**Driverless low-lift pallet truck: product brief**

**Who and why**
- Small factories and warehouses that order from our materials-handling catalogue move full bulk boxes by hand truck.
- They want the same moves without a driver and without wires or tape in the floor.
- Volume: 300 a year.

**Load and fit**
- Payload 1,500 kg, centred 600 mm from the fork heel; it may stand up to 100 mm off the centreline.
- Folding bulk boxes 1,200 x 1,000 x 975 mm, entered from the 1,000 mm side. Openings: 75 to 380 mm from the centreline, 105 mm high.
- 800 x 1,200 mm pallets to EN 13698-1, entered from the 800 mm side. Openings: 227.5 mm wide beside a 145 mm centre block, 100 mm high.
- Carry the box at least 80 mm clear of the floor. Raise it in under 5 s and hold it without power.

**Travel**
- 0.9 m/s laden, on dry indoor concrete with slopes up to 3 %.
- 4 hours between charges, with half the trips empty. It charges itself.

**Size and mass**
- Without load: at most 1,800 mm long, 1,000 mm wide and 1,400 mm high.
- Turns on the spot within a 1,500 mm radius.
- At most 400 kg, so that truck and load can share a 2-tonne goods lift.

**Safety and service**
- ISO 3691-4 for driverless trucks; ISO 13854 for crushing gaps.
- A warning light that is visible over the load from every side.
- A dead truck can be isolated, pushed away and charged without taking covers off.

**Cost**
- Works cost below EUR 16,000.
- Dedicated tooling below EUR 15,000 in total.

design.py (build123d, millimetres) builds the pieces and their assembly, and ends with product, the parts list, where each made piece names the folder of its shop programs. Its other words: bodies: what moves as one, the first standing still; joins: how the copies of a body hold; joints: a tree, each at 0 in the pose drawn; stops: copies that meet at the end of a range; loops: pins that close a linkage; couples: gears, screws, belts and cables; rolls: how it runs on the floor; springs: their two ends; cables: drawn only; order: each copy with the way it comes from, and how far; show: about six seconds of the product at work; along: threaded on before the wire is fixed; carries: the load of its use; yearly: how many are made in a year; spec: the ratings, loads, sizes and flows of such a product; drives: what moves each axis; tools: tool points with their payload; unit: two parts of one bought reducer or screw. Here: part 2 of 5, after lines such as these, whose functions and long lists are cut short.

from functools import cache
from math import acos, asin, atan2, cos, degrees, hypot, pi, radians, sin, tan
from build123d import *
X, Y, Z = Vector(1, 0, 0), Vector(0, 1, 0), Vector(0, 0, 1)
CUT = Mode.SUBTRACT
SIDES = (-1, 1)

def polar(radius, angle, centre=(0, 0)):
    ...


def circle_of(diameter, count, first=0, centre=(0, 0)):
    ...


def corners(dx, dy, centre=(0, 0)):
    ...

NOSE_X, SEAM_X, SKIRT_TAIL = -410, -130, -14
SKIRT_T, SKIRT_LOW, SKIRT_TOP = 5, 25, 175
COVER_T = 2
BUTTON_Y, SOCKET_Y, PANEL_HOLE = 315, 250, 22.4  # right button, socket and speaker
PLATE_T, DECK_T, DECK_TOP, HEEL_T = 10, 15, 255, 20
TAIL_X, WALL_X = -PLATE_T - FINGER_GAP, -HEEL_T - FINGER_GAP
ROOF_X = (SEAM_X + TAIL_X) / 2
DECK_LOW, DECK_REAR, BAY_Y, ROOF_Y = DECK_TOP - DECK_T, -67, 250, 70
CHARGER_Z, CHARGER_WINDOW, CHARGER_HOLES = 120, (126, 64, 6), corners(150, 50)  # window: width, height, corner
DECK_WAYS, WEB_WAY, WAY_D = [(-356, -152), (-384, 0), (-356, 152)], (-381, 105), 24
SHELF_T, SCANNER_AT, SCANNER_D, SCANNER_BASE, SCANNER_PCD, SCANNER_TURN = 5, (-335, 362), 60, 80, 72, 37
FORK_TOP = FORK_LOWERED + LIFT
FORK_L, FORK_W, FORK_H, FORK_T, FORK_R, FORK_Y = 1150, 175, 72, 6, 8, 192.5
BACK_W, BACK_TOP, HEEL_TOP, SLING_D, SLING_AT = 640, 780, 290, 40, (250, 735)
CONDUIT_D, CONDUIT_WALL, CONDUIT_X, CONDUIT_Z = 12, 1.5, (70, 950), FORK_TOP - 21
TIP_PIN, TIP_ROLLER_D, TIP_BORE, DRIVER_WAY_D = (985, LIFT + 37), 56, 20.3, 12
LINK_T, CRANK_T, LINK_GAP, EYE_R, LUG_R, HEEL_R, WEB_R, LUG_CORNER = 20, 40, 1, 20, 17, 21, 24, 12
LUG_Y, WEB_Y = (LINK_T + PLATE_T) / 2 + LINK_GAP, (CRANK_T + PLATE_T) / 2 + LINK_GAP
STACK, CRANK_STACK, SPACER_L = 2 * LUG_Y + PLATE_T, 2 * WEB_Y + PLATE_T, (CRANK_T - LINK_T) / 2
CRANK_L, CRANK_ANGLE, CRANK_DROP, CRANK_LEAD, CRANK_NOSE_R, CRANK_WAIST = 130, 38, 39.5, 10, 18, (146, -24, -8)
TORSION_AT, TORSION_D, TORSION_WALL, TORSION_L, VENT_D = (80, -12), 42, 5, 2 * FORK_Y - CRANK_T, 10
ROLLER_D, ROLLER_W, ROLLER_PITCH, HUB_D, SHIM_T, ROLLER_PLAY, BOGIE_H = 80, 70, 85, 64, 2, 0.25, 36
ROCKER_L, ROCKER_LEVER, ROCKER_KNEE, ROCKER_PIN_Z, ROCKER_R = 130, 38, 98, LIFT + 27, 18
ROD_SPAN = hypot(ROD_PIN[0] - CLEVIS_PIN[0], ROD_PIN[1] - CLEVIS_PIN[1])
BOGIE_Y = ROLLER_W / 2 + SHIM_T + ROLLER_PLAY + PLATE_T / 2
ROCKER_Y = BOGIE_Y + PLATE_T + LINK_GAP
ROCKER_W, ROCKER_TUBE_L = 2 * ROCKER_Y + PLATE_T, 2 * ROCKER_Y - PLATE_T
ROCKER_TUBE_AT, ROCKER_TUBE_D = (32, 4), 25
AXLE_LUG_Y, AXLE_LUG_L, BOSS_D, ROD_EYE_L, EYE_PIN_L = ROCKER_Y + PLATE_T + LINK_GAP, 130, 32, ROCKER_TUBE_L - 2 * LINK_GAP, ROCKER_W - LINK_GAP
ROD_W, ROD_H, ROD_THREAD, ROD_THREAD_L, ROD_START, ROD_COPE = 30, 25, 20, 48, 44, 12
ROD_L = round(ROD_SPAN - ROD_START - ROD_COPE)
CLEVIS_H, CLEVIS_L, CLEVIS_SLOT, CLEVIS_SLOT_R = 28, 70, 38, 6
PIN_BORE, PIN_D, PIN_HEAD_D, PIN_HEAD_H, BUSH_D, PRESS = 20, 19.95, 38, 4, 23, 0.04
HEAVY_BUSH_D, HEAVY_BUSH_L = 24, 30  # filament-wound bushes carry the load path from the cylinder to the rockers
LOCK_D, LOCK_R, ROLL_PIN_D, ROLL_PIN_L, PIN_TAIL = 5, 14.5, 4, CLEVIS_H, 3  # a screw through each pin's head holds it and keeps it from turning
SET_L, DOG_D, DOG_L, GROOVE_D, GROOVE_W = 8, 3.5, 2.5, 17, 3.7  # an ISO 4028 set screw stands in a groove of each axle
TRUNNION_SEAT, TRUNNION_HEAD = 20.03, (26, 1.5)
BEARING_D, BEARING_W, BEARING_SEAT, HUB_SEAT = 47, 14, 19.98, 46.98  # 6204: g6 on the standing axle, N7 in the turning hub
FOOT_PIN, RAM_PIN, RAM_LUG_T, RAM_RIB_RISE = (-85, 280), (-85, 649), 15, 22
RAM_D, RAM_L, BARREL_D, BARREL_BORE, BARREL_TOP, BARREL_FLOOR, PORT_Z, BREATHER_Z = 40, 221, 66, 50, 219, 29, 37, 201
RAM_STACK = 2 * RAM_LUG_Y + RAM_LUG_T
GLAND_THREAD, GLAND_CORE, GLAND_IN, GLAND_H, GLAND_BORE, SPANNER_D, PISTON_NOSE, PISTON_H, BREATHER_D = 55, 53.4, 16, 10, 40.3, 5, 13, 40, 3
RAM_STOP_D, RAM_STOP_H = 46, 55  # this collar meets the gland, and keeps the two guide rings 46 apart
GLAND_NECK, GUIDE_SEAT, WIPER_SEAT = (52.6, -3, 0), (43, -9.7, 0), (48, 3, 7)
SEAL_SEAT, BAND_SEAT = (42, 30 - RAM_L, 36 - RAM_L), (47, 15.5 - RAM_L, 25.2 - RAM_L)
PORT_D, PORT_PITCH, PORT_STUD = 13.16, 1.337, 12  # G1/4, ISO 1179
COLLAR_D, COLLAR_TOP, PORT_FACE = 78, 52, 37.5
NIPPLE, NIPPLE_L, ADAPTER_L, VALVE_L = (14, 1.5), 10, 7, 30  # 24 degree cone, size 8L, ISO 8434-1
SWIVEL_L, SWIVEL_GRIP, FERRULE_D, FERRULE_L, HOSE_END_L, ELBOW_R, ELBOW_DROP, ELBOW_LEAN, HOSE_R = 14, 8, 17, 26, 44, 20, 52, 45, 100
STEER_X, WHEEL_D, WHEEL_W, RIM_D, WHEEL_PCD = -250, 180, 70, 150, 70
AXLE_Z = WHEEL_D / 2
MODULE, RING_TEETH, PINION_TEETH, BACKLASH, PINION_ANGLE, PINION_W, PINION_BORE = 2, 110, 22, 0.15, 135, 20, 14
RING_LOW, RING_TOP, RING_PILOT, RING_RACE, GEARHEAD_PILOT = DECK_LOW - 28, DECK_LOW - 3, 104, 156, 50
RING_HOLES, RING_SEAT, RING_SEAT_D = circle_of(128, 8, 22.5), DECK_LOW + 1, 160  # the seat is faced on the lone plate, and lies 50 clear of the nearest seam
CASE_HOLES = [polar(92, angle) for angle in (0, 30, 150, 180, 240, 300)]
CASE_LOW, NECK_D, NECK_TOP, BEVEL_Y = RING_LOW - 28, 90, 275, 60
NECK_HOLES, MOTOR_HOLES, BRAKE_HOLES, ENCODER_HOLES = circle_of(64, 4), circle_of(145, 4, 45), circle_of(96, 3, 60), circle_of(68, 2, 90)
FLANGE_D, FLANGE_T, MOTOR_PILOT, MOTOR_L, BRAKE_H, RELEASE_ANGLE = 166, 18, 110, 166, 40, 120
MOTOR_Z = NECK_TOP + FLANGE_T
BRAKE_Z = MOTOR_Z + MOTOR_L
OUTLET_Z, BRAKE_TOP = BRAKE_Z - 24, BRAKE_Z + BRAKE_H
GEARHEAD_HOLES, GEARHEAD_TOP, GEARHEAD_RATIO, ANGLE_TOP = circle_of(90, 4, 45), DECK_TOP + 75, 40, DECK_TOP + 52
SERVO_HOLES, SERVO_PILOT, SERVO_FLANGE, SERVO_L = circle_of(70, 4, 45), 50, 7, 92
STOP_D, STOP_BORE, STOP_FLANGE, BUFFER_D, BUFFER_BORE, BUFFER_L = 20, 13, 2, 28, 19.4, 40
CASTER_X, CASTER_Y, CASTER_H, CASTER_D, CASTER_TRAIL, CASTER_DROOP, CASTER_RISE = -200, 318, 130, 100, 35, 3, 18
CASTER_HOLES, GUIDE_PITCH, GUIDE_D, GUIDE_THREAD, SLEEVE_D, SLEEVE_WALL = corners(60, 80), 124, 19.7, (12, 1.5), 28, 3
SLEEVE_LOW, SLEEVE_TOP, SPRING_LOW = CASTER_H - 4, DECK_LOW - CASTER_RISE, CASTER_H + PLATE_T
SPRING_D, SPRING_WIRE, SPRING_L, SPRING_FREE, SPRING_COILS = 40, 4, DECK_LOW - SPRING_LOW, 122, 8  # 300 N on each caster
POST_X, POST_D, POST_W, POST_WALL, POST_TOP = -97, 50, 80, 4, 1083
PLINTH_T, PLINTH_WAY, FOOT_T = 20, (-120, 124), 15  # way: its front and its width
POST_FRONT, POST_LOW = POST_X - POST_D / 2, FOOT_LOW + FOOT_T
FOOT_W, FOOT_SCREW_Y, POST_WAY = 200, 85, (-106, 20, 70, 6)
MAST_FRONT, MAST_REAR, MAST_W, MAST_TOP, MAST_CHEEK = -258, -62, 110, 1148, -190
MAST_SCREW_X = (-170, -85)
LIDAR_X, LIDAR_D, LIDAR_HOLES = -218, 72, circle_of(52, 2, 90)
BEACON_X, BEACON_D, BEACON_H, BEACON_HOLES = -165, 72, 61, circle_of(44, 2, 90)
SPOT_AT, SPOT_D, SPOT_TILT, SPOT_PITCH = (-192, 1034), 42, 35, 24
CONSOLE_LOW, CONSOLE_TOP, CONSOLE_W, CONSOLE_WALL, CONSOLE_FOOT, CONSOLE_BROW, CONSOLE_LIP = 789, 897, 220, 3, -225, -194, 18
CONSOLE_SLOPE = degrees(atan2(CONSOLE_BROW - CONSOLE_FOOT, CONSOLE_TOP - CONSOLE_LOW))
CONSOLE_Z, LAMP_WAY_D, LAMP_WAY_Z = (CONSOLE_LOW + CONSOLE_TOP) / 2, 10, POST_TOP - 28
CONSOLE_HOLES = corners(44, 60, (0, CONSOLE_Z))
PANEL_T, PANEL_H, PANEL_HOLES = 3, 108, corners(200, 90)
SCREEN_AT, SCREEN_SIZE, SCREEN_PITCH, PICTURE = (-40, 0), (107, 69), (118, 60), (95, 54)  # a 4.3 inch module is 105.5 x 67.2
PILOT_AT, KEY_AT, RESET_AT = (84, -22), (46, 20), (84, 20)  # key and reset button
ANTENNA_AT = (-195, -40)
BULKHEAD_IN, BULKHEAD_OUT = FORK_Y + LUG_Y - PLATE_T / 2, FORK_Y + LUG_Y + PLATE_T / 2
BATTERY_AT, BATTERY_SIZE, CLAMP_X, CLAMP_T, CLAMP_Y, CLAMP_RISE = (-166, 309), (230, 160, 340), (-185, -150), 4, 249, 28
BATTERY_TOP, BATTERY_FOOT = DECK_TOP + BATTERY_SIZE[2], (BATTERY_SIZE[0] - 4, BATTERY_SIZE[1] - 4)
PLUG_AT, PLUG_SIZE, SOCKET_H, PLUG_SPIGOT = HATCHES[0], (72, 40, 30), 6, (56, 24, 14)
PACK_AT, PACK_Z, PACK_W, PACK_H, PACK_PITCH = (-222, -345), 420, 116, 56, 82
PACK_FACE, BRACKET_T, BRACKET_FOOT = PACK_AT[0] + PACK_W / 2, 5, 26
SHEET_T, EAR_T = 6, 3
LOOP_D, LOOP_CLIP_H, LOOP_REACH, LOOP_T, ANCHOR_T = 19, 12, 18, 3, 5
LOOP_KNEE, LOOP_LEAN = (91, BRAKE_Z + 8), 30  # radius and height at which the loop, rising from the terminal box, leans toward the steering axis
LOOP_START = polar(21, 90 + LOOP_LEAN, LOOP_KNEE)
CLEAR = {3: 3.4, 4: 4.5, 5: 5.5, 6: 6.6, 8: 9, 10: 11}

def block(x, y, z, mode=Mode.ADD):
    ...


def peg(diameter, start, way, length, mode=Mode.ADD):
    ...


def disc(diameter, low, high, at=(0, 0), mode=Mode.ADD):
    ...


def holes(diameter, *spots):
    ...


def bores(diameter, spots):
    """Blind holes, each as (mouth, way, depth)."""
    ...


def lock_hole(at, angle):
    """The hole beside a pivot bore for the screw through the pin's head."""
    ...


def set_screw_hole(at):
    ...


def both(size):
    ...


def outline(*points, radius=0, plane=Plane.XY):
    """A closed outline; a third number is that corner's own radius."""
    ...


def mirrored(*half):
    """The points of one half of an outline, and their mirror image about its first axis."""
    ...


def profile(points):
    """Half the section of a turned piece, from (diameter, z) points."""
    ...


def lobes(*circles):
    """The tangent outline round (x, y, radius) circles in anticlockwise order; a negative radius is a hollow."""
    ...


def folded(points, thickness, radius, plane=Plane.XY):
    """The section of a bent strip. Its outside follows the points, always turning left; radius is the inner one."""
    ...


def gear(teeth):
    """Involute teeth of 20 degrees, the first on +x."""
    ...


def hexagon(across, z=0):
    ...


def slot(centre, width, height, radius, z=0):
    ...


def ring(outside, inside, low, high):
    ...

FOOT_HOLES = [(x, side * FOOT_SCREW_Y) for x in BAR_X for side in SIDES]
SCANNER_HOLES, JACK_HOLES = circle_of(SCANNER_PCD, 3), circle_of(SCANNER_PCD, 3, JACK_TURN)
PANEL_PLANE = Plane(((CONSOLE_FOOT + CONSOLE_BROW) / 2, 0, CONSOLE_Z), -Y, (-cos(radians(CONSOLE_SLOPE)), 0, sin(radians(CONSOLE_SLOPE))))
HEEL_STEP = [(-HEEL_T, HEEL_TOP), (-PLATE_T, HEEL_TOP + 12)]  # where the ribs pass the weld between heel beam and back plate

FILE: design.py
def make_ram_rib():
    (x, z), leg, low = RAM_PIN, -56, HEEL_TOP - 40
    with BuildPart() as part:
        extrude(outline((-HEEL_T, low), *HEEL_STEP, (-PLATE_T, z + RAM_RIB_RISE), (x - LUG_R, z + RAM_RIB_RISE, 15), (x - LUG_R, z - LUG_R, LUG_CORNER), (leg, z - LUG_R, 6), (leg, 480, 50), (-34, low, 5)), RAM_LUG_T / 2, both=True)
        holes(PIN_BORE, RAM_PIN)
        lock_hole(RAM_PIN, 90)
    return part.part


def make_tip_lug():
    """Its bore has the play that welding in a jig needs."""
    with BuildPart() as part:
        top = FORK_TOP - FORK_T - TIP_PIN[1]
        extrude(outline((-WEB_R, -LUG_R, LUG_CORNER), (WEB_R, -LUG_R, LUG_CORNER), (WEB_R, top), (-WEB_R, top)), PLATE_T / 2, both=True)
        holes(TIP_BORE, (0, 0))
        lock_hole((0, 0), 180)
    return part.part


def make_conduit():
    return ring(CONDUIT_D, CONDUIT_D - 2 * CONDUIT_WALL, *CONDUIT_X)


# Linkage

def make_bell_crank():
    clevis = polar(CRANK_DROP, -90 - CRANK_LEAD, (CRANK_L, 0))
    with BuildPart() as part:
        extrude(lobes((0, 0, EYE_R), (*TORSION_AT, 36), (*clevis, CRANK_NOSE_R), CRANK_WAIST, (CRANK_L, 0, EYE_R)), CRANK_T / 2, both=True)
        holes(HEAVY_BUSH_D, (0, 0), (CRANK_L, 0), clevis)
        holes(VENT_D, TORSION_AT)
    return part.part


def make_torsion_tube():
    return ring(TORSION_D, TORSION_D - 2 * TORSION_WALL, *both(TORSION_L))


def make_guide_link():
    with BuildPart() as part:
        extrude(lobes((0, 0, EYE_R), (CRANK_L, 0, EYE_R)), LINK_T / 2, both=True)
        holes(BUSH_D, (0, 0), (CRANK_L, 0))
    return part.part


def make_clevis():
    r = CLEVIS_H / 2
    with BuildPart() as part:
        with BuildSketch():
            Circle(r)
            Rectangle(CLEVIS_L, CLEVIS_H, align=(Align.MIN, Align.CENTER))
        extrude(amount=CRANK_STACK / 2, both=True)
        gap = CRANK_T / 2 + LINK_GAP
        extrude(outline(*mirrored((-r - 1, gap), (CLEVIS_SLOT, gap, CLEVIS_SLOT_R)), plane=Plane.XZ), r, both=True, mode=CUT)
        holes(PIN_BORE, (0, 0))
        peg(ROLL_PIN_D, (0, -r, WEB_Y), Y, CLEVIS_H, CUT)
        peg(ROD_THREAD, (CLEVIS_L, 0, 0), -X, CLEVIS_L - CLEVIS_SLOT + 2, CUT)
    return part.part


ROD_SWING = 40  # across the corners of the flat bar
PUSH_ROD = [(0, 0), (ROD_THREAD - 3, 0), (ROD_THREAD, 1.5), (ROD_THREAD, ROD_THREAD_L), (ROD_SWING, ROD_THREAD_L), (ROD_SWING, ROD_L), (0, ROD_L)]


def make_push_rod():
    """Flat bar, as high as the room between the rocker's axle and the fork's top allows."""
    with BuildPart() as part:
        block(both(ROD_H), both(ROD_W), (0, ROD_L))
        revolve(profile(PUSH_ROD), Axis.Z, mode=Mode.INTERSECT)
        peg(BOSS_D, (0, -ROD_W, ROD_SPAN - ROD_START), Y, 2 * ROD_W, CUT)
    return part.part


def make_rod_eye():
    return ring(BOSS_D, HEAVY_BUSH_D, *both(ROD_EYE_L))


def make_rocker_plate():
    lever = polar(ROCKER_LEVER, ROCKER_KNEE)
    with BuildPart() as part:
        extrude(lobes((0, 0, ROCKER_R), (ROCKER_L, 0, ROCKER_R), (*lever, LUG_R)), PLATE_T / 2, both=True)
        holes(HEAVY_BUSH_D, (0, 0))
        holes(BUSH_D, (ROCKER_L, 0))
        holes(PIN_BORE, lever)
        peg(LOCK_D, (*lever, 0), Vector(polar(1, ROCKER_KNEE)), EYE_R, CUT)
        holes(VENT_D, ROCKER_TUBE_AT)
    return part.part


def make_rocker_boss():
    """Welded inside each rocker plate, to lengthen the seat of its bush; the push rod passes between the two."""
    return ring(BOSS_D, HEAVY_BUSH_D, 0, HEAVY_BUSH_L - PLATE_T)


def make_rocker_tube():
    return ring(ROCKER_TUBE_D, ROCKER_TUBE_D - 2 * TORSION_WALL, *both(ROCKER_TUBE_L))


def make_bogie_plate():
    with BuildPart() as part:
        with BuildSketch():
            SlotCenterToCenter(ROLLER_PITCH + 10, BOGIE_H)
        extrude(amount=PLATE_T / 2, both=True)
        holes(PIN_BORE, (0, 0), *[(x, 0) for x in both(ROLLER_PITCH)])
        for x in both(ROLLER_PITCH):
            set_screw_hole((x, 0))
    return part.part


def symmetric(*half):
    """A turned outline from its upper half, which runs toward the middle."""
    return [*half, *[(d, -z) for d, z in reversed(half)]]


def headed(length):
    return [(0, -length), (PIN_D - 3, -length), (PIN_D, 2 - length), (PIN_D, 0), (PIN_HEAD_D, 0), (PIN_HEAD_D, PIN_HEAD_H - 1), (PIN_HEAD_D - 2, PIN_HEAD_H), (0, PIN_HEAD_H)]


def plain(length, d=PIN_D):
    return symmetric((0, length / 2), (d - 2, length / 2), (d, length / 2 - 1))


SEAT_Z, AXLE_END = ROLLER_W / 2 - BEARING_W, BOGIE_Y + PLATE_T / 2
PIVOT_PIN, CRANKSHAFT_PIN, CYLINDER_PIN = [headed(stack + PIN_TAIL) for stack in (STACK, CRANK_STACK, RAM_STACK)]
ROCKER_AXLE, EYE_PIN, FLUSH_PIN = plain(FORK_W), plain(EYE_PIN_L), plain(CRANK_STACK)
TRUNNION_L, ROLLER_AXLE = 2 * PLATE_T + LINK_GAP, plain(2 * AXLE_END, BEARING_SEAT)
TRUNNION = [(0, -TRUNNION_L), (PIN_D - 2, -TRUNNION_L), (PIN_D, 1 - TRUNNION_L), (PIN_D, -PLATE_T), (TRUNNION_SEAT, -PLATE_T), (TRUNNION_SEAT, 0), (TRUNNION_HEAD[0], 0), TRUNNION_HEAD, (0, TRUNNION_HEAD[1])]
ROLLER_HUB = symmetric((42, SEAT_Z), (HUB_SEAT, SEAT_Z), (HUB_SEAT, ROLLER_W / 2 - 0.5), (BEARING_D + 1, ROLLER_W / 2), (HUB_D, ROLLER_W / 2))
ROLLER_TYRE = symmetric((HUB_D, ROLLER_W / 2), (ROLLER_D - 5, ROLLER_W / 2), (ROLLER_D, ROLLER_W / 2 - 2.5))
TIP_ROLLER = symmetric((PIN_BORE + 0.3, LINK_T / 2), (TIP_ROLLER_D - 4, LINK_T / 2), (TIP_ROLLER_D, LINK_T / 2 - 2))


def groove(z):
    """For the dog point of a set screw, as diameter, from, to."""
    return GROOVE_D, z - GROOVE_W / 2, z + GROOVE_W / 2


def turned(points, *grooves):
    with BuildPart() as part:
        revolve(profile(points), Axis.Z)
        for seat in grooves:
            add(ring(2 * PIN_BORE, *seat), mode=CUT)
    return part.part


def flanged_pin(points):
    with BuildPart() as part:
        revolve(profile(points), Axis.Z)
        holes(CLEAR[LOCK_D], (0, LOCK_R))
    return part.part


def bush(length, d=BUSH_D):
    """With a lead-in at each end."""
    return turned(symmetric((PIN_BORE, length / 2 - 0.4), (PIN_BORE + 0.8, length / 2), (d - 0.8, length / 2), (d + PRESS, length / 2 - 1.2)))


def make_pivot_pin():
    return flanged_pin(PIVOT_PIN)


def make_crank_pin():
    return flanged_pin(CRANKSHAFT_PIN)


def make_cylinder_pin():
    return flanged_pin(CYLINDER_PIN)


def make_rocker_axle():
    return turned(ROCKER_AXLE, groove(AXLE_LUG_Y))


def make_eye_pin():
    return turned(EYE_PIN, groove(ROCKER_Y))


def make_clevis_pin():
    """Flush with the clevis, which swings close under the side ribs."""
    with BuildPart() as part:
        revolve(profile(FLUSH_PIN), Axis.Z)
        peg(ROLL_PIN_D, (0, -PIN_BORE, WEB_Y), Y, 2 * PIN_BORE, CUT)
    return part.part


def make_trunnion():
    """Pressed into its bogie plate from the inside. With the rollers in place, it cannot leave the rocker."""
    return turned(TRUNNION)


def make_roller_axle():
    return turned(ROLLER_AXLE, groove(-BOGIE_Y), groove(BOGIE_Y))


def make_roller_hub():
    return turned(ROLLER_HUB)


def make_roller_tyre():
    return turned(ROLLER_TYRE)


def make_tip_roller():
    return turned(TIP_ROLLER)


# Lift cylinder, single-acting

BARREL_OUT = [(0, -LUG_R), (RAM_D - 4, -LUG_R), (RAM_D, 2 - LUG_R), (RAM_D, LUG_R + 4), (COLLAR_D - 4, LUG_R + 4), (COLLAR_D, LUG_R + 6), (COLLAR_D, COLLAR_TOP), (BARREL_D, COLLAR_TOP + 6), (BARREL_D, BARREL_TOP)]
BARREL_IN = [(GLAND_THREAD + 1, BARREL_TOP), (GLAND_THREAD, BARREL_TOP - 0.5), (GLAND_THREAD, BARREL_TOP - GLAND_IN - 0.5), (GLAND_CORE, BARREL_TOP - GLAND_IN - 0.5),
             (GLAND_CORE, BARREL_TOP - GLAND_IN - 4), (BARREL_BORE, BARREL_TOP - GLAND_IN - 7), (BARREL_BORE, BARREL_FLOOR), (0, BARREL_FLOOR)]
GLAND = [(GLAND_BORE, -GLAND_IN), (GLAND_THREAD - 2, -GLAND_IN), (GLAND_THREAD, 1 - GLAND_IN), (GLAND_THREAD, 0), (BARREL_D, 0), (BARREL_D, GLAND_H - 1), (BARREL_D - 2, GLAND_H), (GLAND_BORE, GLAND_H)]
PISTON_ROD = [(0, -RAM_L), (36, -RAM_L), (38, 1 - RAM_L), (38, PISTON_NOSE - RAM_L), (BARREL_BORE - 0.3, PISTON_NOSE - RAM_L), (BARREL_BORE - 0.3, PISTON_H - RAM_L),
              (RAM_STOP_D, PISTON_H - RAM_L), (RAM_STOP_D, RAM_STOP_H - RAM_L), (RAM_D, RAM_STOP_H - RAM_L), (RAM_D, LUG_R - 4), (RAM_D - 3, LUG_R), (0, LUG_R)]


def make_cylinder_barrel():
    with BuildPart() as part:
        revolve(profile(BARREL_OUT + BARREL_IN), Axis.Z)
        peg(HEAVY_BUSH_D, (0, -RAM_D, 0), Y, 2 * RAM_D, CUT)
        block(both(COLLAR_D), (-COLLAR_D, -PORT_FACE), (0, BARREL_TOP), CUT)  # the fitting seals on this flat
        peg(PORT_D, (0, 0, PORT_Z), -Y, BARREL_D, CUT)
        peg(BREATHER_D, (0, 0, BREATHER_Z), -X, BARREL_D, CUT)
    return part.part


def make_cylinder_gland():
    with BuildPart() as part:
        revolve(profile(GLAND), Axis.Z)
        for seat in (GUIDE_SEAT, WIPER_SEAT):
            disc(*seat, mode=CUT)
        add(ring(BARREL_D, *GLAND_NECK), mode=CUT)
        bores(SPANNER_D, [(X * side * BARREL_D / 2 + Z * GLAND_H / 2, X * -side, 4) for side in SIDES])  # for a hook spanner
    return part.part


def make_piston_rod():
    with BuildPart() as part:
        revolve(profile(PISTON_ROD), Axis.Z)
        for seat in (SEAL_SEAT, BAND_SEAT):
            add(ring(BARREL_D, *seat), mode=CUT)
        peg(HEAVY_BUSH_D, (0, -RAM_D, 0), Y, 2 * RAM_D, CUT)
    return part.part


def make_piston_seal():
    inside, low, high = SEAL_SEAT
    return turned([(inside - 0.5, low + 0.5), (inside + 2.5, low + 0.5), (inside + 4, low + 3), (BARREL_BORE - 2.5, low + 0.5), (BARREL_BORE + 0.6, low + 0.5), (BARREL_BORE, high), (inside, high)])


def split_ring(outside, inside, low, high):
    with BuildPart() as part:
        add(ring(outside, inside, low + 0.1, high - 0.1))
        block((0, outside), both(2), (low, high), CUT)
    return part.part


def make_port_fitting(length):
    """A stud for the port, a hexagon of this length, and a nipple for the hose."""
    with BuildPart() as part:
        extrude(hexagon(19), length)
        disc(PORT_D, -PORT_STUD, 0)
        disc(NIPPLE[0], length, length + NIPPLE_L)
        holes(6, (0, 0))
    return part.part


def make_hose_end():
    with BuildPart() as part:
        extrude(hexagon(17), SWIVEL_L)
        disc(10, SWIVEL_L, HOSE_END_L)
        disc(FERRULE_D, HOSE_END_L - FERRULE_L, HOSE_END_L)
        disc(NIPPLE[0], 0, SWIVEL_GRIP, mode=CUT)
        holes(6, (0, 0))
    return part.part


ELBOW_REACH = FOOT_PIN[0] - PACK_FACE - ADAPTER_L - NIPPLE_L + SWIVEL_GRIP


def make_hose_elbow():
    with BuildPart() as part:
        with BuildLine(Plane.XZ) as way:
            FilletPolyline((0, SWIVEL_GRIP), (0, ELBOW_REACH), (ELBOW_DROP, ELBOW_REACH), radius=ELBOW_R)
        extrude(hexagon(17), SWIVEL_L)
        peg(FERRULE_D, (ELBOW_DROP, 0, ELBOW_REACH), -X, FERRULE_L)
        for d, mode in ((9, Mode.ADD), (6, CUT)):
            with BuildSketch(Plane.XY.offset(SWIVEL_GRIP)):
                Circle(d / 2)
            sweep(path=way.wire(), mode=mode)
        disc(NIPPLE[0], 0, SWIVEL_GRIP, mode=CUT)
    return part.part


# Drive and steering, about the steering axis

RING_TAPS = [((*p, RING_SEAT), -Z, 20) for p in RING_HOLES]
CASE_TAPS = [((*p, RING_LOW), Z, 20) for p in CASE_HOLES]
NECK_TAPS = [((*p, NECK_TOP), -Z, 20) for p in NECK_HOLES]
HUB_FACE, DISC_T = 22, 14
WHEEL_HOLES = circle_of(WHEEL_PCD, 5, 90)
HUB_TAPS = [((x, HUB_FACE, z), Y, 19) for x, z in WHEEL_HOLES]
BRAKE_TAPS = [((*p, BRAKE_Z), -Z, 16) for p in BRAKE_HOLES]
ENCODER_TAPS = [((*p, BRAKE_TOP), -Z, 10) for p in ENCODER_HOLES]
GEAR_LOW, GEAR_TOP, PINION_LOW = CASE_LOW + 6, RING_LOW - 6, RING_TOP - PINION_W
SHAFT_D, SHAFT_LOW, MOTOR_KEY, PINION_KEY = 19, NECK_TOP - 32, (6, 22), (5, 16)  # keys to DIN 6885
MOTOR_KEY_AT, PINION_KEY_AT = (SHAFT_D / 2 - 0.5, 0, SHAFT_LOW + 15), (PINION_BORE / 2 - 0.5, 0, PINION_LOW + PINION_W / 2)
KEYWAY_TO = PINION_BORE / 2 + 2.3
FLANGE = [(30, 0), (FLANGE_D - 2, 0), (FLANGE_D, 1), (FLANGE_D, FLANGE_T - 1), (FLANGE_D - 2, FLANGE_T), (MOTOR_PILOT + 1, FLANGE_T), (MOTOR_PILOT, FLANGE_T - 0.5), (MOTOR_PILOT, FLANGE_T - 12), (30, FLANGE_T - 12)]
PINION_BLANK = [(PINION_BORE, 0), (MODULE * (PINION_TEETH + 2), 0), (MODULE * (PINION_TEETH + 2), PINION_W), (PINION_BORE + 1, PINION_W), (PINION_BORE, PINION_W - 0.5)]


def key_seat(at, key, mode=CUT):
    with Locations(at):
        Box(key[0], key[0], key[1], mode=mode)


def make_key(key):
    with BuildPart() as part:
        key_seat((0, 0, 0), key, Mode.ADD)
    return part.part


def make_slewing_inner_ring():
    with BuildPart() as part:
        disc(RING_RACE - 0.2, RING_LOW + 3, RING_SEAT)
        disc(RING_RACE + 7.8, RING_LOW + 10.1, RING_TOP - 8.1)
        disc(RING_PILOT - 0.1, RING_SEAT, RING_SEAT + 4)
        holes(NECK_D + 6, (0, 0))
        bores(8, RING_TAPS)
    return part.part


def make_slewing_gear_ring():
    with BuildPart() as part:
        disc(208, RING_LOW, RING_TOP)
        holes(RING_RACE, (0, 0))
        disc(RING_RACE + 8, RING_LOW + 10, RING_TOP - 8, mode=CUT)
        bores(8, CASE_TAPS)
        teeth = gear(RING_TEETH).rotate(Axis.Z, PINION_ANGLE).make_holes([Wire.make_circle(104)])
        extrude(Pos(0, 0, PINION_LOW) * teeth, PINION_W)
    return part.part


def make_gearbox_case():
    axle = Vector(0, 0, AXLE_Z)
    with BuildPart() as part:
        peg(140, axle + Y * 42, Y, 58)
        fillet(part.edges().filter_by(GeomType.CIRCLE).sort_by(Axis.Y)[-1], 12)
        extrude(outline((-36, AXLE_Z), (36, AXLE_Z), (54, CASE_LOW), (-54, CASE_LOW), plane=Plane.XZ.offset(-42)), -46)
        peg(60, axle + Y * 100, Y, 4)
        for x, z in circle_of(96, 8):
            peg(10, axle + Vector(x, 100, z), Y, 4)
        disc(208, CASE_LOW, RING_LOW)
        disc(112, CASE_LOW, RING_LOW, (0, BEVEL_Y))
        disc(NECK_D, RING_LOW, NECK_TOP)
        disc(29.9, NECK_TOP, NECK_TOP + 4)
        block((100, 138), both(20), (RING_LOW - 12, RING_LOW))  # stop lug and sensor flag
        disc(101, GEAR_LOW - 0.2, GEAR_TOP + 0.2, (0, BEVEL_Y), CUT)
        disc(25, GEAR_LOW - 0.2, NECK_TOP + 4, mode=CUT)
        disc(36.1, RING_LOW + 8, RING_LOW + 20, mode=CUT)
        disc(20.1, AXLE_Z + 40, GEAR_LOW, (0, BEVEL_Y), CUT)
        peg(124, axle + Y * 49, Y, 36, CUT)
        peg(40, axle + Y * 42, Y, 54, CUT)
        bores(CLEAR[8], [((*p, RING_LOW), -Z, RING_LOW - CASE_LOW) for p in CASE_HOLES])
        bores(8, NECK_TAPS)
    return part.part


def make_gearbox_input():
    with BuildPart() as part:
        disc(21, GEAR_LOW, GEAR_TOP + 2)
        disc(24.9, GEAR_TOP + 2, NECK_TOP)
        disc(36, RING_LOW + 8.1, RING_LOW + 19.9)
        disc(SHAFT_D, SHAFT_LOW - 2, NECK_TOP, mode=CUT)
        block((0, SHAFT_D / 2 + 2.6), both(MOTOR_KEY[0]), (SHAFT_LOW, NECK_TOP), CUT)
    return part.part


def make_gearbox_bevel_shaft():
    return turned([(0, AXLE_Z + 42), (14, AXLE_Z + 42), (20, AXLE_Z + 60), (20, GEAR_LOW), (97, GEAR_LOW), (97, GEAR_TOP), (0, GEAR_TOP)])


def make_gearbox_output():
    with BuildPart() as part:
        peg(39.9, Y * (HUB_FACE - 10), Y, 83)
        peg(95, Y * HUB_FACE, Y, 19.8)
        peg(120, Y * (BEVEL_Y + 10.5), Y, 14.3)
        bores(10, HUB_TAPS)
    return part.part


def make_drive_wheel():
    with BuildPart() as part:
        peg(RIM_D, Y * -WHEEL_W / 2, Y, WHEEL_W)
        peg(RIM_D - 20, Y * HUB_FACE, Y, WHEEL_W, CUT)
        peg(RIM_D - 20, Y * (HUB_FACE - DISC_T), -Y, WHEEL_W, CUT)
        peg(40, Y * HUB_FACE, -Y, DISC_T, CUT)
        bores(CLEAR[10], [(p, -Y, DISC_T) for p, _, _ in HUB_TAPS])
    return part.part


def tyre(diameter, rim, width):
    with BuildPart() as part:
        peg(diameter, Y * -width / 2, Y, width)
        fillet(part.edges().filter_by(GeomType.CIRCLE), 5)
        peg(rim, Y * -width / 2, Y, width, CUT)
    return part.part


def make_motor_flange():
    with BuildPart() as part:
        revolve(profile(FLANGE), Axis.Z)
        holes(CLEAR[8], *NECK_HOLES)
        holes(8, *MOTOR_HOLES)
    return part.part


def make_traction_stator():
    with BuildPart() as part:
        extrude(slot((0, 0), 130, 130, 20, MOTOR_Z), 12)
        disc(MOTOR_PILOT - 0.1, MOTOR_Z - 3, MOTOR_Z)
        disc(118, MOTOR_Z + 12, BRAKE_Z)
        for fin in range(9):
            disc(126, MOTOR_Z + 24 + 14 * fin, MOTOR_Z + 31 + 14 * fin)
        block((50, LOOP_KNEE[0] + 14), both(56), (OUTLET_Z - 54, OUTLET_Z - 10))  # terminal box
        disc(25, OUTLET_Z - 10, OUTLET_Z, (LOOP_KNEE[0], 0))
        disc(71, MOTOR_Z + 24, BRAKE_Z - 24, mode=CUT)
        holes(SHAFT_D + 0.1, (0, 0))
        bores(CLEAR[8], [((*p, MOTOR_Z), Z, 12) for p in MOTOR_HOLES])
        bores(5, BRAKE_TAPS)
    return part.part


def make_traction_rotor():
    with BuildPart() as part:
        disc(SHAFT_D, SHAFT_LOW, BRAKE_Z + 20)
        disc(10, BRAKE_Z + 20, BRAKE_Z + BRAKE_H + 20)
        disc(26, MOTOR_Z + 24.2, BRAKE_Z - 24.2)
        disc(70, MOTOR_Z + 38, BRAKE_Z - 38)
        key_seat(MOTOR_KEY_AT, MOTOR_KEY)
    return part.part


def make_brake_magnet():
    with BuildPart() as part:
        disc(112, BRAKE_Z, BRAKE_Z + BRAKE_H)
        chamfer(part.edges().sort_by(Axis.Z)[-1], 2)
        with Locations((0, 0, BRAKE_Z + 24)):  # yoke and lever of the hand release
            Cylinder(61, 12, 180, rotation=(0, 0, RELEASE_ANGLE - 90), align=None)
        disc(8, BRAKE_Z + 24, BRAKE_Z + 60, polar(63, RELEASE_ANGLE))
        disc(14, BRAKE_Z + 52, BRAKE_Z + 70, polar(63, RELEASE_ANGLE))
        disc(83, BRAKE_Z + 4, BRAKE_Z + 14, mode=CUT)
        holes(26, (0, 0))
        holes(CLEAR[5], *BRAKE_HOLES)
        bores(4, ENCODER_TAPS)
    return part.part


def make_loop_bracket():
    """A ring under the brake's three screws; its arm is folded down for the clip at the steering loop's moving end."""
    top, edge, tab = BRAKE_TOP + LOOP_T, -42, (59, 98)
    x, z = polar(LOOP_REACH, 180 + LOOP_LEAN, LOOP_START)
    with BuildPart() as part:
        disc(110, BRAKE_TOP, top)
        block((0, tab[0]), (edge, -LOOP_CLIP_H - 3 * LOOP_T), (BRAKE_TOP, top))
        fillet(part.edges(Select.NEW).filter_by(Axis.Z), LOOP_T)
        extrude(folded([(-LOOP_CLIP_H, z - 7), (-LOOP_CLIP_H, top), (edge, top)], LOOP_T, LOOP_T, Plane.YZ.offset(tab[0])), tab[1] - tab[0])
        holes(82, (0, 0))
        holes(CLEAR[5], *BRAKE_HOLES)
        peg(4, (x, 0, z), -Y, 2 * LOOP_CLIP_H, CUT)
    return part.part


def make_encoder_housing():
    low = BRAKE_Z + BRAKE_H
    with BuildPart() as part:
        disc(78, low, low + EAR_T)
        disc(58, low, low + 32)
        chamfer(part.edges().sort_by(Axis.Z)[-1], 3)
        disc(16.1, low, low + 24, mode=CUT)
        disc(45, low + 12, low + 15, mode=CUT)
        holes(CLEAR[4], *ENCODER_HOLES)
    return part.part


def make_encoder_disc():
    low = BRAKE_Z + BRAKE_H
    return turned([(10, low + 2), (16, low + 2), (16, low + 12.2), (44, low + 12.2), (44, low + 14.8), (16, low + 14.8), (16, low + 22), (10, low + 22)])


SERVO_TAPS = [((*p, GEARHEAD_TOP), -Z, 11) for p in SERVO_HOLES]
SERVO_KEY_AT = (PINION_BORE / 2 - 0.5, 0, GEARHEAD_TOP - 17)


def make_gearhead_case():
    with BuildPart() as part:
        extrude(slot((0, 0), 80, 80, 8, DECK_TOP), 10)
        disc(GEARHEAD_PILOT - 0.05, DECK_TOP - 6, DECK_TOP)
        disc(60, DECK_TOP + 10, GEARHEAD_TOP)
        extrude(slot((0, 0), 60, 60, 7, GEARHEAD_TOP), -14)
        disc(18.1, DECK_TOP - 6, DECK_TOP + 30, mode=CUT)
        disc(48.2, DECK_TOP + 20, DECK_TOP + 30, mode=CUT)
        disc(24.1, DECK_TOP + 30, GEARHEAD_TOP, mode=CUT)
        disc(32.1, GEARHEAD_TOP - 22, GEARHEAD_TOP - 14, mode=CUT)
        disc(SERVO_PILOT, GEARHEAD_TOP - 4, GEARHEAD_TOP, mode=CUT)
        holes(CLEAR[6], *GEARHEAD_HOLES)
        bores(4, SERVO_TAPS)
    return part.part


def make_gearhead_input():
    with BuildPart() as part:
        disc(16, DECK_TOP + 23, DECK_TOP + 42)  # sun wheel
        disc(24, DECK_TOP + 42, GEARHEAD_TOP - 6)
        disc(32, GEARHEAD_TOP - 21.9, GEARHEAD_TOP - 14.1)
        disc(PINION_BORE, GEARHEAD_TOP - 30, GEARHEAD_TOP, mode=CUT)
        block((0, KEYWAY_TO), both(PINION_KEY[0]), (GEARHEAD_TOP - 28, GEARHEAD_TOP), CUT)
    return part.part


def make_steering_stator():
    rear = GEARHEAD_TOP + SERVO_L
    with BuildPart() as part:
        extrude(slot((0, 0), 60, 60, 7, GEARHEAD_TOP), SERVO_FLANGE)
        disc(SERVO_PILOT - 0.05, GEARHEAD_TOP - 3, GEARHEAD_TOP)
        disc(60, GEARHEAD_TOP, rear)
        disc(54, rear, rear + 21)  # encoder cap
        peg(16, (28, 0, rear - 17), X, 10)
        disc(PINION_BORE + 0.1, GEARHEAD_TOP - 3, rear, mode=CUT)
        disc(33, GEARHEAD_TOP + 16, rear - 16, mode=CUT)
        holes(CLEAR[4], *SERVO_HOLES)
    return part.part


def make_steering_rotor():
    rear = GEARHEAD_TOP + SERVO_L
    with BuildPart() as part:
        disc(PINION_BORE, GEARHEAD_TOP - 28, rear - 2)
        disc(18, GEARHEAD_TOP + 16.2, rear - 16.2)
        disc(32, GEARHEAD_TOP + 24, rear - 24)
        key_seat(SERVO_KEY_AT, PINION_KEY)
    return part.part


PINION_TAP = [((0, 0, PINION_LOW + 0.5), Z, 15)]


def make_gearhead_output():
    with BuildPart() as part:
        disc(PINION_BORE - 0.02, PINION_LOW + 0.5, RING_TOP)
        disc(18, RING_TOP, DECK_TOP + 20.1)
        disc(48, DECK_TOP + 20.1, DECK_TOP + 29.9)  # planet carrier
        disc(16.6, DECK_TOP + 22.7, DECK_TOP + 30, mode=CUT)
        key_seat(PINION_KEY_AT, PINION_KEY)
        bores(5, PINION_TAP)
    return part.part


def make_angle_encoder():
    """With a bearing flange that takes the gearhead's seat."""
    with BuildPart() as part:
        extrude(slot((0, 0), 80, 80, 8, DECK_TOP), 10)
        disc(GEARHEAD_PILOT - 0.05, DECK_TOP - 6, DECK_TOP)
        disc(58, DECK_TOP + 10, ANGLE_TOP)
        chamfer(part.edges().sort_by(Axis.Z)[-1], 3)
        disc(18.1, DECK_TOP - 6, DECK_TOP + 30, mode=CUT)
        disc(44.2, DECK_TOP + 20, DECK_TOP + 30, mode=CUT)
        holes(CLEAR[6], *GEARHEAD_HOLES)
    return part.part


def make_angle_encoder_shaft():
    with BuildPart() as part:
        disc(PINION_BORE - 0.02, PINION_LOW + 0.5, RING_TOP)
        disc(18, RING_TOP, DECK_TOP + 20.1)
        disc(44, DECK_TOP + 20.1, DECK_TOP + 29.9)
        key_seat(PINION_KEY_AT, PINION_KEY)
        bores(5, PINION_TAP)
    return part.part


def make_steering_pinion():
    with BuildPart() as part:
        extrude(gear(PINION_TEETH), PINION_W)
        revolve(profile(PINION_BLANK), Axis.Z, mode=Mode.INTERSECT)
        block((0, KEYWAY_TO), both(PINION_KEY[0]), (0, PINION_W), CUT)
    return part.part


STOP_L = BUFFER_L + STOP_FLANGE
STOP_POST = [(STOP_BORE, 0), (STOP_D + 4, 0), (STOP_D + 4, STOP_FLANGE), (STOP_D, STOP_FLANGE), (STOP_D, STOP_L - 1), (STOP_D - 2, STOP_L), (STOP_BORE, STOP_L)]


def make_stop_post():
    return turned(STOP_POST)


def make_steering_buffer():
    return ring(BUFFER_D, BUFFER_BORE, 0, BUFFER_L)


# Casters

GUIDE_LOW, GUIDE_HEAD_D, GUIDE_HEAD_H, GUIDE_FLATS, GUIDE_STUD = SLEEVE_LOW - CASTER_DROOP, 26, 6, 22, DECK_T - 0.5
GUIDE_L = DECK_LOW - GUIDE_LOW
GUIDE_BOLT = [(0, -GUIDE_HEAD_H), (GUIDE_HEAD_D - 2, -GUIDE_HEAD_H), (GUIDE_HEAD_D, 1 - GUIDE_HEAD_H), (GUIDE_HEAD_D, 0), (GUIDE_D, 0), (GUIDE_D, GUIDE_L - 0.5), (GUIDE_D - 1, GUIDE_L),
              (GUIDE_THREAD[0], GUIDE_L), (GUIDE_THREAD[0], GUIDE_L + GUIDE_STUD - 1), (GUIDE_THREAD[0] - 2, GUIDE_L + GUIDE_STUD), (0, GUIDE_L + GUIDE_STUD)]
GUIDE_RELIEF = (9.8, GUIDE_L, GUIDE_L + 2.5)


def make_caster_carrier():
    with BuildPart() as part:
        extrude(slot((0, 0), GUIDE_PITCH + SPRING_D + 4, 104, 20), PLATE_T)
        holes(SLEEVE_D + 0.2, *[(x, 0) for x in both(GUIDE_PITCH)])
        holes(8, *CASTER_HOLES)
    return part.part


def make_guide_bolt():
    with BuildPart() as part:
        revolve(profile(GUIDE_BOLT), Axis.Z)
        add(ring(GUIDE_D, *GUIDE_RELIEF), mode=CUT)
        for side in SIDES:
            block(both(30), (side * GUIDE_FLATS / 2, side * GUIDE_FLATS), (-GUIDE_HEAD_H, 0), CUT)
    return part.part


def make_guide_sleeve():
    return ring(SLEEVE_D, BUSH_D, SLEEVE_LOW, SLEEVE_TOP)


def make_caster_spring():
    return ring(SPRING_D, SPRING_D - 2 * SPRING_WIRE, 0, SPRING_L)


def make_caster_plate():
    with BuildPart() as part:
        extrude(slot((0, 0), 84, 100, 10, CASTER_H), -6)
        disc(40, CASTER_H - 16, CASTER_H - 6)
        disc(52, CASTER_H - 20, CASTER_H - 16)
        holes(CLEAR[8], *[(*p, CASTER_H) for p in CASTER_HOLES])
    return part.part


def make_caster_fork():
    axle = Vector(CASTER_TRAIL, 0, CASTER_D / 2)
    with BuildPart() as part:
        extrude(outline((-24, CASTER_H - 24), (CASTER_TRAIL - 6, axle.Z - 15, 10), (CASTER_TRAIL + 16, axle.Z - 12, 10), (28, CASTER_H - 24), plane=Plane.XZ), 26, both=True)
        block(both(200), both(42), (0, CASTER_H - 24), CUT)
        disc(74, CASTER_H - 25, CASTER_H - 6.2)
        disc(40.1, CASTER_H - 16, CASTER_H, mode=CUT)
        disc(52.2, CASTER_H - 20.1, CASTER_H - 15.9, mode=CUT)
        peg(12, axle - Y * 26, Y, 52)
        for side in SIDES:
            peg(18, axle + Y * side * 26, Y * side, 7)
    return part.part


def make_caster_wheel():
    with BuildPart() as part:
        add(tyre(CASTER_D, 12.1, 40))
        for side in SIDES:
            add(Plane(Y * side * 16, z_dir=Y * side) * ring(74, 28, 0, 4), mode=CUT)
    return part.part


# Post

def make_post():
    with BuildPart() as part:
        extrude(slot((POST_X, 0), POST_D, POST_W, 2 * POST_WALL, POST_LOW), POST_TOP - POST_LOW)
        extrude(slot((POST_X, 0), POST_D - 2 * POST_WALL, POST_W - 2 * POST_WALL, POST_WALL, POST_LOW), POST_TOP - POST_LOW, mode=CUT)
        bores(4, [((POST_FRONT, y, z), X, POST_WALL) for y, z in CONSOLE_HOLES])
        peg(WAY_D, (POST_FRONT, 0, CONSOLE_Z), X, POST_WALL, CUT)
        peg(LAMP_WAY_D, (POST_FRONT, 0, LAMP_WAY_Z), X, POST_WALL, CUT)
    return part.part


def make_post_foot():
    """It bridges the two roof plates, a finger gap above the ram ribs."""
    with BuildPart() as part:
        extrude(slot((ROOF_X, 0), TAIL_X - SEAM_X, FOOT_W, 3), FOOT_T)
        extrude(slot((POST_WAY[0], 0), *POST_WAY[1:]), FOOT_T, mode=CUT)
        holes(CLEAR[8], *FOOT_HOLES)
    return part.part


def make_post_plinth():
    """Under the post's foot; open to the rear, where the ram ribs rise."""
    (front, width), half = PLINTH_WAY, FOOT_W / 2
    with BuildPart() as part:
        extrude(outline(*mirrored((SEAM_X, half), (TAIL_X, half), (TAIL_X, width / 2), (front, width / 2, 10)), radius=3), PLINTH_T)
        holes(CLEAR[8], *FOOT_HOLES)
    return part.part


SPOT_HOLES = [(SPOT_AT[0] + 34, y) for y in both(SPOT_PITCH)]

def make_sensor_plate():
    with BuildPart() as part:
        extrude(outline(*mirrored((MAST_FRONT, MAST_W / 2 - COVER_T, 40), (MAST_REAR - COVER_T, MAST_W / 2 - COVER_T, 3))), PLATE_T)
        extrude(slot((POST_X, 0), 36, 50, 8), PLATE_T, mode=CUT)
        holes(CLEAR[4], *[(LIDAR_X + x, y) for x, y in LIDAR_HOLES])
        holes(5, *SPOT_HOLES)
        bores(4, [((x, side * (MAST_W / 2 - COVER_T), PLATE_T / 2), Y * -side, 10) for side in SIDES for x in MAST_SCREW_X])
    return part.part


def make_sensor_cover():
    half, flat, low = MAST_W / 2, MAST_W / 2 - 2 * COVER_T - 2, POST_TOP
    with BuildPart() as part:
        extrude(folded([(half, low), (half, MAST_TOP), (-half, MAST_TOP), (-half, low)], COVER_T, COVER_T, Plane.YZ.offset(MAST_CHEEK)), MAST_REAR - 6 - MAST_CHEEK)
        extrude(outline(*mirrored((MAST_FRONT, flat, 38), (MAST_CHEEK, flat)), plane=Plane.XY.offset(MAST_TOP)), -COVER_T)
        extrude(folded([(MAST_REAR, low), (MAST_REAR, MAST_TOP), (MAST_REAR - 6, MAST_TOP)], COVER_T, COVER_T, Plane.XZ), flat, both=True)
        bores(CLEAR[4], [((BEACON_X + x, y, MAST_TOP), -Z, COVER_T) for x, y in BEACON_HOLES])
        peg(12, (BEACON_X + 14, 0, MAST_TOP), -Z, COVER_T, CUT)
        bores(CLEAR[4], [((x, -half, low + PLATE_T / 2), Y, MAST_W) for x in MAST_SCREW_X])
    return part.part


CONSOLE_SECTION = [(CONSOLE_FOOT, CONSOLE_LOW), (POST_FRONT, CONSOLE_LOW), (POST_FRONT, CONSOLE_TOP), (CONSOLE_BROW, CONSOLE_TOP)]


def make_console():
    low_lip, high_lip = polar(CONSOLE_LIP, 90 - CONSOLE_SLOPE, CONSOLE_SECTION[0]), polar(-CONSOLE_LIP, 90 - CONSOLE_SLOPE, CONSOLE_SECTION[-1])
    with BuildPart() as part:
        extrude(folded([low_lip, *CONSOLE_SECTION, high_lip], CONSOLE_WALL, CONSOLE_WALL, Plane.XZ), CONSOLE_W / 2 - CONSOLE_WALL, both=True)
        bores(3, [(PANEL_PLANE.from_local_coords(spot), -PANEL_PLANE.z_dir, CONSOLE_WALL) for spot in PANEL_HOLES])
        disc(10.5, CONSOLE_LOW, CONSOLE_LOW + CONSOLE_WALL, ANTENNA_AT, CUT)
        bores(CLEAR[4], [((POST_FRONT, y, z), -X, CONSOLE_WALL) for y, z in CONSOLE_HOLES])
        peg(WAY_D + 6, (POST_FRONT, 0, CONSOLE_Z), -X, CONSOLE_WALL, CUT)
    return part.part


def make_console_cheek():
    with BuildPart() as part:
        extrude(outline(*CONSOLE_SECTION, radius=2 * CONSOLE_WALL), CONSOLE_WALL / 2, both=True)
    return part.part


def make_console_panel():
    with BuildPart() as part:
        extrude(slot((0, 0), CONSOLE_W, PANEL_H, 4), PANEL_T)
        extrude(slot(SCREEN_AT, *SCREEN_SIZE, 1), PANEL_T, mode=CUT)
        holes(PANEL_HOLE, PILOT_AT, KEY_AT, RESET_AT)
        holes(CLEAR[3], *PANEL_HOLES)
        holes(3, *corners(*SCREEN_PITCH, SCREEN_AT))
    return part.part


def make_screen():
    with BuildPart() as part:
        extrude(slot((0, 0), SCREEN_PITCH[0] + 8, SCREEN_SIZE[1] + 8, 4), EAR_T)
        extrude(slot((0, 0), SCREEN_SIZE[0] - 1, SCREEN_SIZE[1] - 1, 2), -26)
        extrude(slot((0, 0), *PICTURE, 1, EAR_T), -0.8, mode=CUT)
        holes(CLEAR[3], *corners(*SCREEN_PITCH))
    return part.part


def panel_barrel():
    """What a device for a 22 mm panel hole has behind the panel."""
    disc(22, -18, 0)
    disc(19, -32, -18)


def make_stop_button():
    with BuildPart() as part:
        disc(40, 18, 32)
        fillet(part.edges().sort_by(Axis.Z)[-1], 8)
        disc(20, 10, 18)
        disc(30, 0, 10)
        panel_barrel()
    return part.part


def make_pilot_lamp():
    with BuildPart() as part:
        disc(32, 0, 52)
        fillet(part.edges().sort_by(Axis.Z)[-1], 14)
        panel_barrel()
    return part.part


def make_key_switch():
    with BuildPart() as part:
        disc(29, 0, 8)
        chamfer(part.edges().sort_by(Axis.Z)[-1], 2)
        block(both(2), both(10), (2, 8), CUT)
        panel_barrel()
    return part.part


def make_reset_button():
    with BuildPart() as part:
        disc(29, 0, 8)
        chamfer(part.edges().sort_by(Axis.Z)[-1], 2)
        disc(21, 7, 8, mode=CUT)
        panel_barrel()
    return part.part


def make_pendant_socket():
    with BuildPart() as part:
        disc(29, 0, 6)
        disc(17, 1, 6, mode=CUT)
        bores(2, [((*p, 1), -Z, 1) for p in circle_of(10, 6)])
        panel_barrel()
    return part.part


def make_charging_socket():
    with BuildPart() as part:
        disc(30, 0, 8)
        chamfer(part.edges().sort_by(Axis.Z)[-1], 2)
        disc(19, 2, 8, mode=CUT)
        bores(4, [((*p, 2), -Z, 2) for p in circle_of(10, 3)])
        panel_barrel()
    return part.part


def make_speaker():
    with BuildPart() as part:
        disc(44, 0, 8)
        chamfer(part.edges().sort_by(Axis.Z)[-1], 2)
        bores(4, [((*p, 8), -Z, 3) for p in circle_of(26, 10) + circle_of(11, 4)])
        panel_barrel()
    return part.part


LIDAR_TAPS, BEACON_TAPS = [((*p, 0), Z, 10) for p in LIDAR_HOLES], [((*p, 0), Z, 10) for p in BEACON_HOLES]
SCANNER_TAPS = [((*p, 0), -Z, 14) for p in SCANNER_HOLES]


def make_navigation_lidar():
    with BuildPart() as part:
        revolve(profile([(0, 0), (LIDAR_D, 0), (LIDAR_D, 20), (LIDAR_D - 6, 22), (LIDAR_D - 4, 42), (LIDAR_D, 43), (LIDAR_D, 50), (0, 50)]), Axis.Z)
        peg(10, (LIDAR_D / 2 - 2, 0, 12), X, 8)
        bores(4, LIDAR_TAPS)
    return part.part


def make_safety_scanner():
    with BuildPart() as part:
        revolve(profile([(0, -40), (SCANNER_BASE - 4, -40), (SCANNER_BASE, -38), (SCANNER_BASE, 0), (SCANNER_D, 0), (SCANNER_D, 14), (SCANNER_D - 10, 16), (SCANNER_D - 2, 38), (SCANNER_D, 39), (SCANNER_D, 45), (0, 45)]), Axis.Z)
        bores(4, SCANNER_TAPS)
    return part.part


def make_beacon():
    with BuildPart() as part:
        disc(BEACON_D, 0, BEACON_H)
        fillet(part.edges().sort_by(Axis.Z)[-1], 6)
        for rib in range(4):
            add(ring(BEACON_D + 2, BEACON_D - 2, 14 + 10 * rib, 16 + 10 * rib), mode=CUT)
        bores(4, BEACON_TAPS)
    return part.part


SPOT_WAY = Vector(-cos(radians(SPOT_TILT)), 0, -sin(radians(SPOT_TILT)))
SPOT_MIDDLE = Vector(SPOT_AT[0], 0, SPOT_AT[1])


def make_floor_lamp():
    with BuildPart() as part:
        peg(SPOT_D, SPOT_MIDDLE - SPOT_WAY * 14, SPOT_WAY, 34)
        x = SPOT_HOLES[0][0] - 24
        block((x, x + 34), both(SPOT_D + 7), (POST_TOP - EAR_T, POST_TOP))
        for side in SIDES:
            extrude(outline((x, POST_TOP), (SPOT_AT[0] - 6, SPOT_AT[1] - 10, 6), (SPOT_AT[0] + 12, SPOT_AT[1] - 6, 6), (x + 34, POST_TOP), plane=Plane.XZ.offset(side * (SPOT_D + 4) / 2)), 1.5, both=True)
        peg(10, SPOT_MIDDLE - Y * (SPOT_D / 2 + 6), Y, SPOT_D + 12)
        bores(CLEAR[5], [((*p, POST_TOP), -Z, EAR_T) for p in SPOT_HOLES])
    return part.part


def make_floor_lamp_lens():
    with BuildPart() as part:
        peg(SPOT_D, SPOT_MIDDLE + SPOT_WAY * 20, SPOT_WAY, 20)
        fillet(part.edges().filter_by(GeomType.CIRCLE).sort_by(Axis.X)[0], 8)
    return part.part


def make_antenna():
    with BuildPart() as part:
        disc(14, -64, -6)
        fillet(part.edges().sort_by(Axis.Z)[0], 6)
        extrude(hexagon(17), -6)
        disc(10, 0, 14)
    return part.part


def make_proximity_sensor():
    """M12 x 1, its sensing face at z = 0."""
    with BuildPart() as part:
        disc(12, 0, 45)
        disc(9, 45, 50)
    return part.part


# Battery, power pack and electrics

BATTERY_TAPS = [((x - BATTERY_AT[0], CLAMP_Y - BATTERY_AT[1], BATTERY_SIZE[2]), -Z, 16) for x in CLAMP_X]
BATTERY_SOCKET = (PLUG_AT[0] - BATTERY_AT[0], PLUG_AT[1] - BATTERY_AT[1])
PACK_TAPS = [((PACK_W / 2, y, 0), -X, 20) for y in both(PACK_PITCH)]
PACK_PORT = [((PACK_W / 2, 0, 0), -X, PORT_STUD + 3)]
PACK_HOLES, PACK_RIM, PACK_D = corners(94, 94), 8, 112
PACK_RIM_TAPS = [((*p, side * PACK_H / 2), Z * -side, 16) for side in SIDES for p in PACK_HOLES]
CHARGER_T, CONTACT_SIZE, CONTACT_PITCH, STUD_AT, STUD_L, LUG_T, LUG_L = 12, (110, 20, 7), 32, 14, 14, 2, 30
CHARGER_TAPS = [((*p, -SKIRT_T), -Z, 9) for p in CHARGER_HOLES]
CHARGER_BACK = -SKIRT_T - CHARGER_T - 1  # where the lugs seat on the studs' collars


def make_battery():
    length, width, height = BATTERY_SIZE
    with BuildPart() as part:
        extrude(slot((0, 0), *BATTERY_FOOT, 6), height - 30)
        extrude(slot((0, 0), length, width, 8, height - 30), 30)
        extrude(slot(BATTERY_SOCKET, *PLUG_SIZE[:2], 5, height), SOCKET_H)
        extrude(slot(BATTERY_SOCKET, *PLUG_SPIGOT[:2], 5, height + SOCKET_H), -PLUG_SPIGOT[2] - 1, mode=CUT)
        for y in both(70):  # handle
            block((-length / 2 - 18, -length / 2 + 4), (y - 5, y + 5), (250, 262))
        block((-length / 2 - 24, -length / 2 - 14), both(80), (250, 262))
        bores(8, BATTERY_TAPS)
    return part.part


def make_battery_plug():
    """Pulled by its bow, it cuts off everything that the battery feeds."""
    length, _, height = PLUG_SIZE
    with BuildPart() as part:
        extrude(slot((0, 0), *PLUG_SIZE[:2], 5), height)
        extrude(slot((0, 0), PLUG_SPIGOT[0] + PRESS, PLUG_SPIGOT[1] + PRESS, 5), -PLUG_SPIGOT[2])
        extrude(folded([(length / 2, height), (length / 2, height + 26), (-length / 2, height + 26), (-length / 2, height)], 6, 4, Plane.XZ), 6, both=True)
    return part.part


def make_battery_clamp():
    """Its wide holes let it be set against the battery."""
    with BuildPart() as part:
        extrude(folded([(0, 40), (0, 0), (48, 0)], CLAMP_T, CLAMP_T, Plane.YZ), 15, both=True)
        peg(CLEAR[10], (0, 0, CLAMP_RISE), Y, CLAMP_T, CUT)
        peg(CLEAR[10], (0, CLAMP_Y - BULKHEAD_OUT, 0), Z, CLAMP_T, CUT)
    return part.part
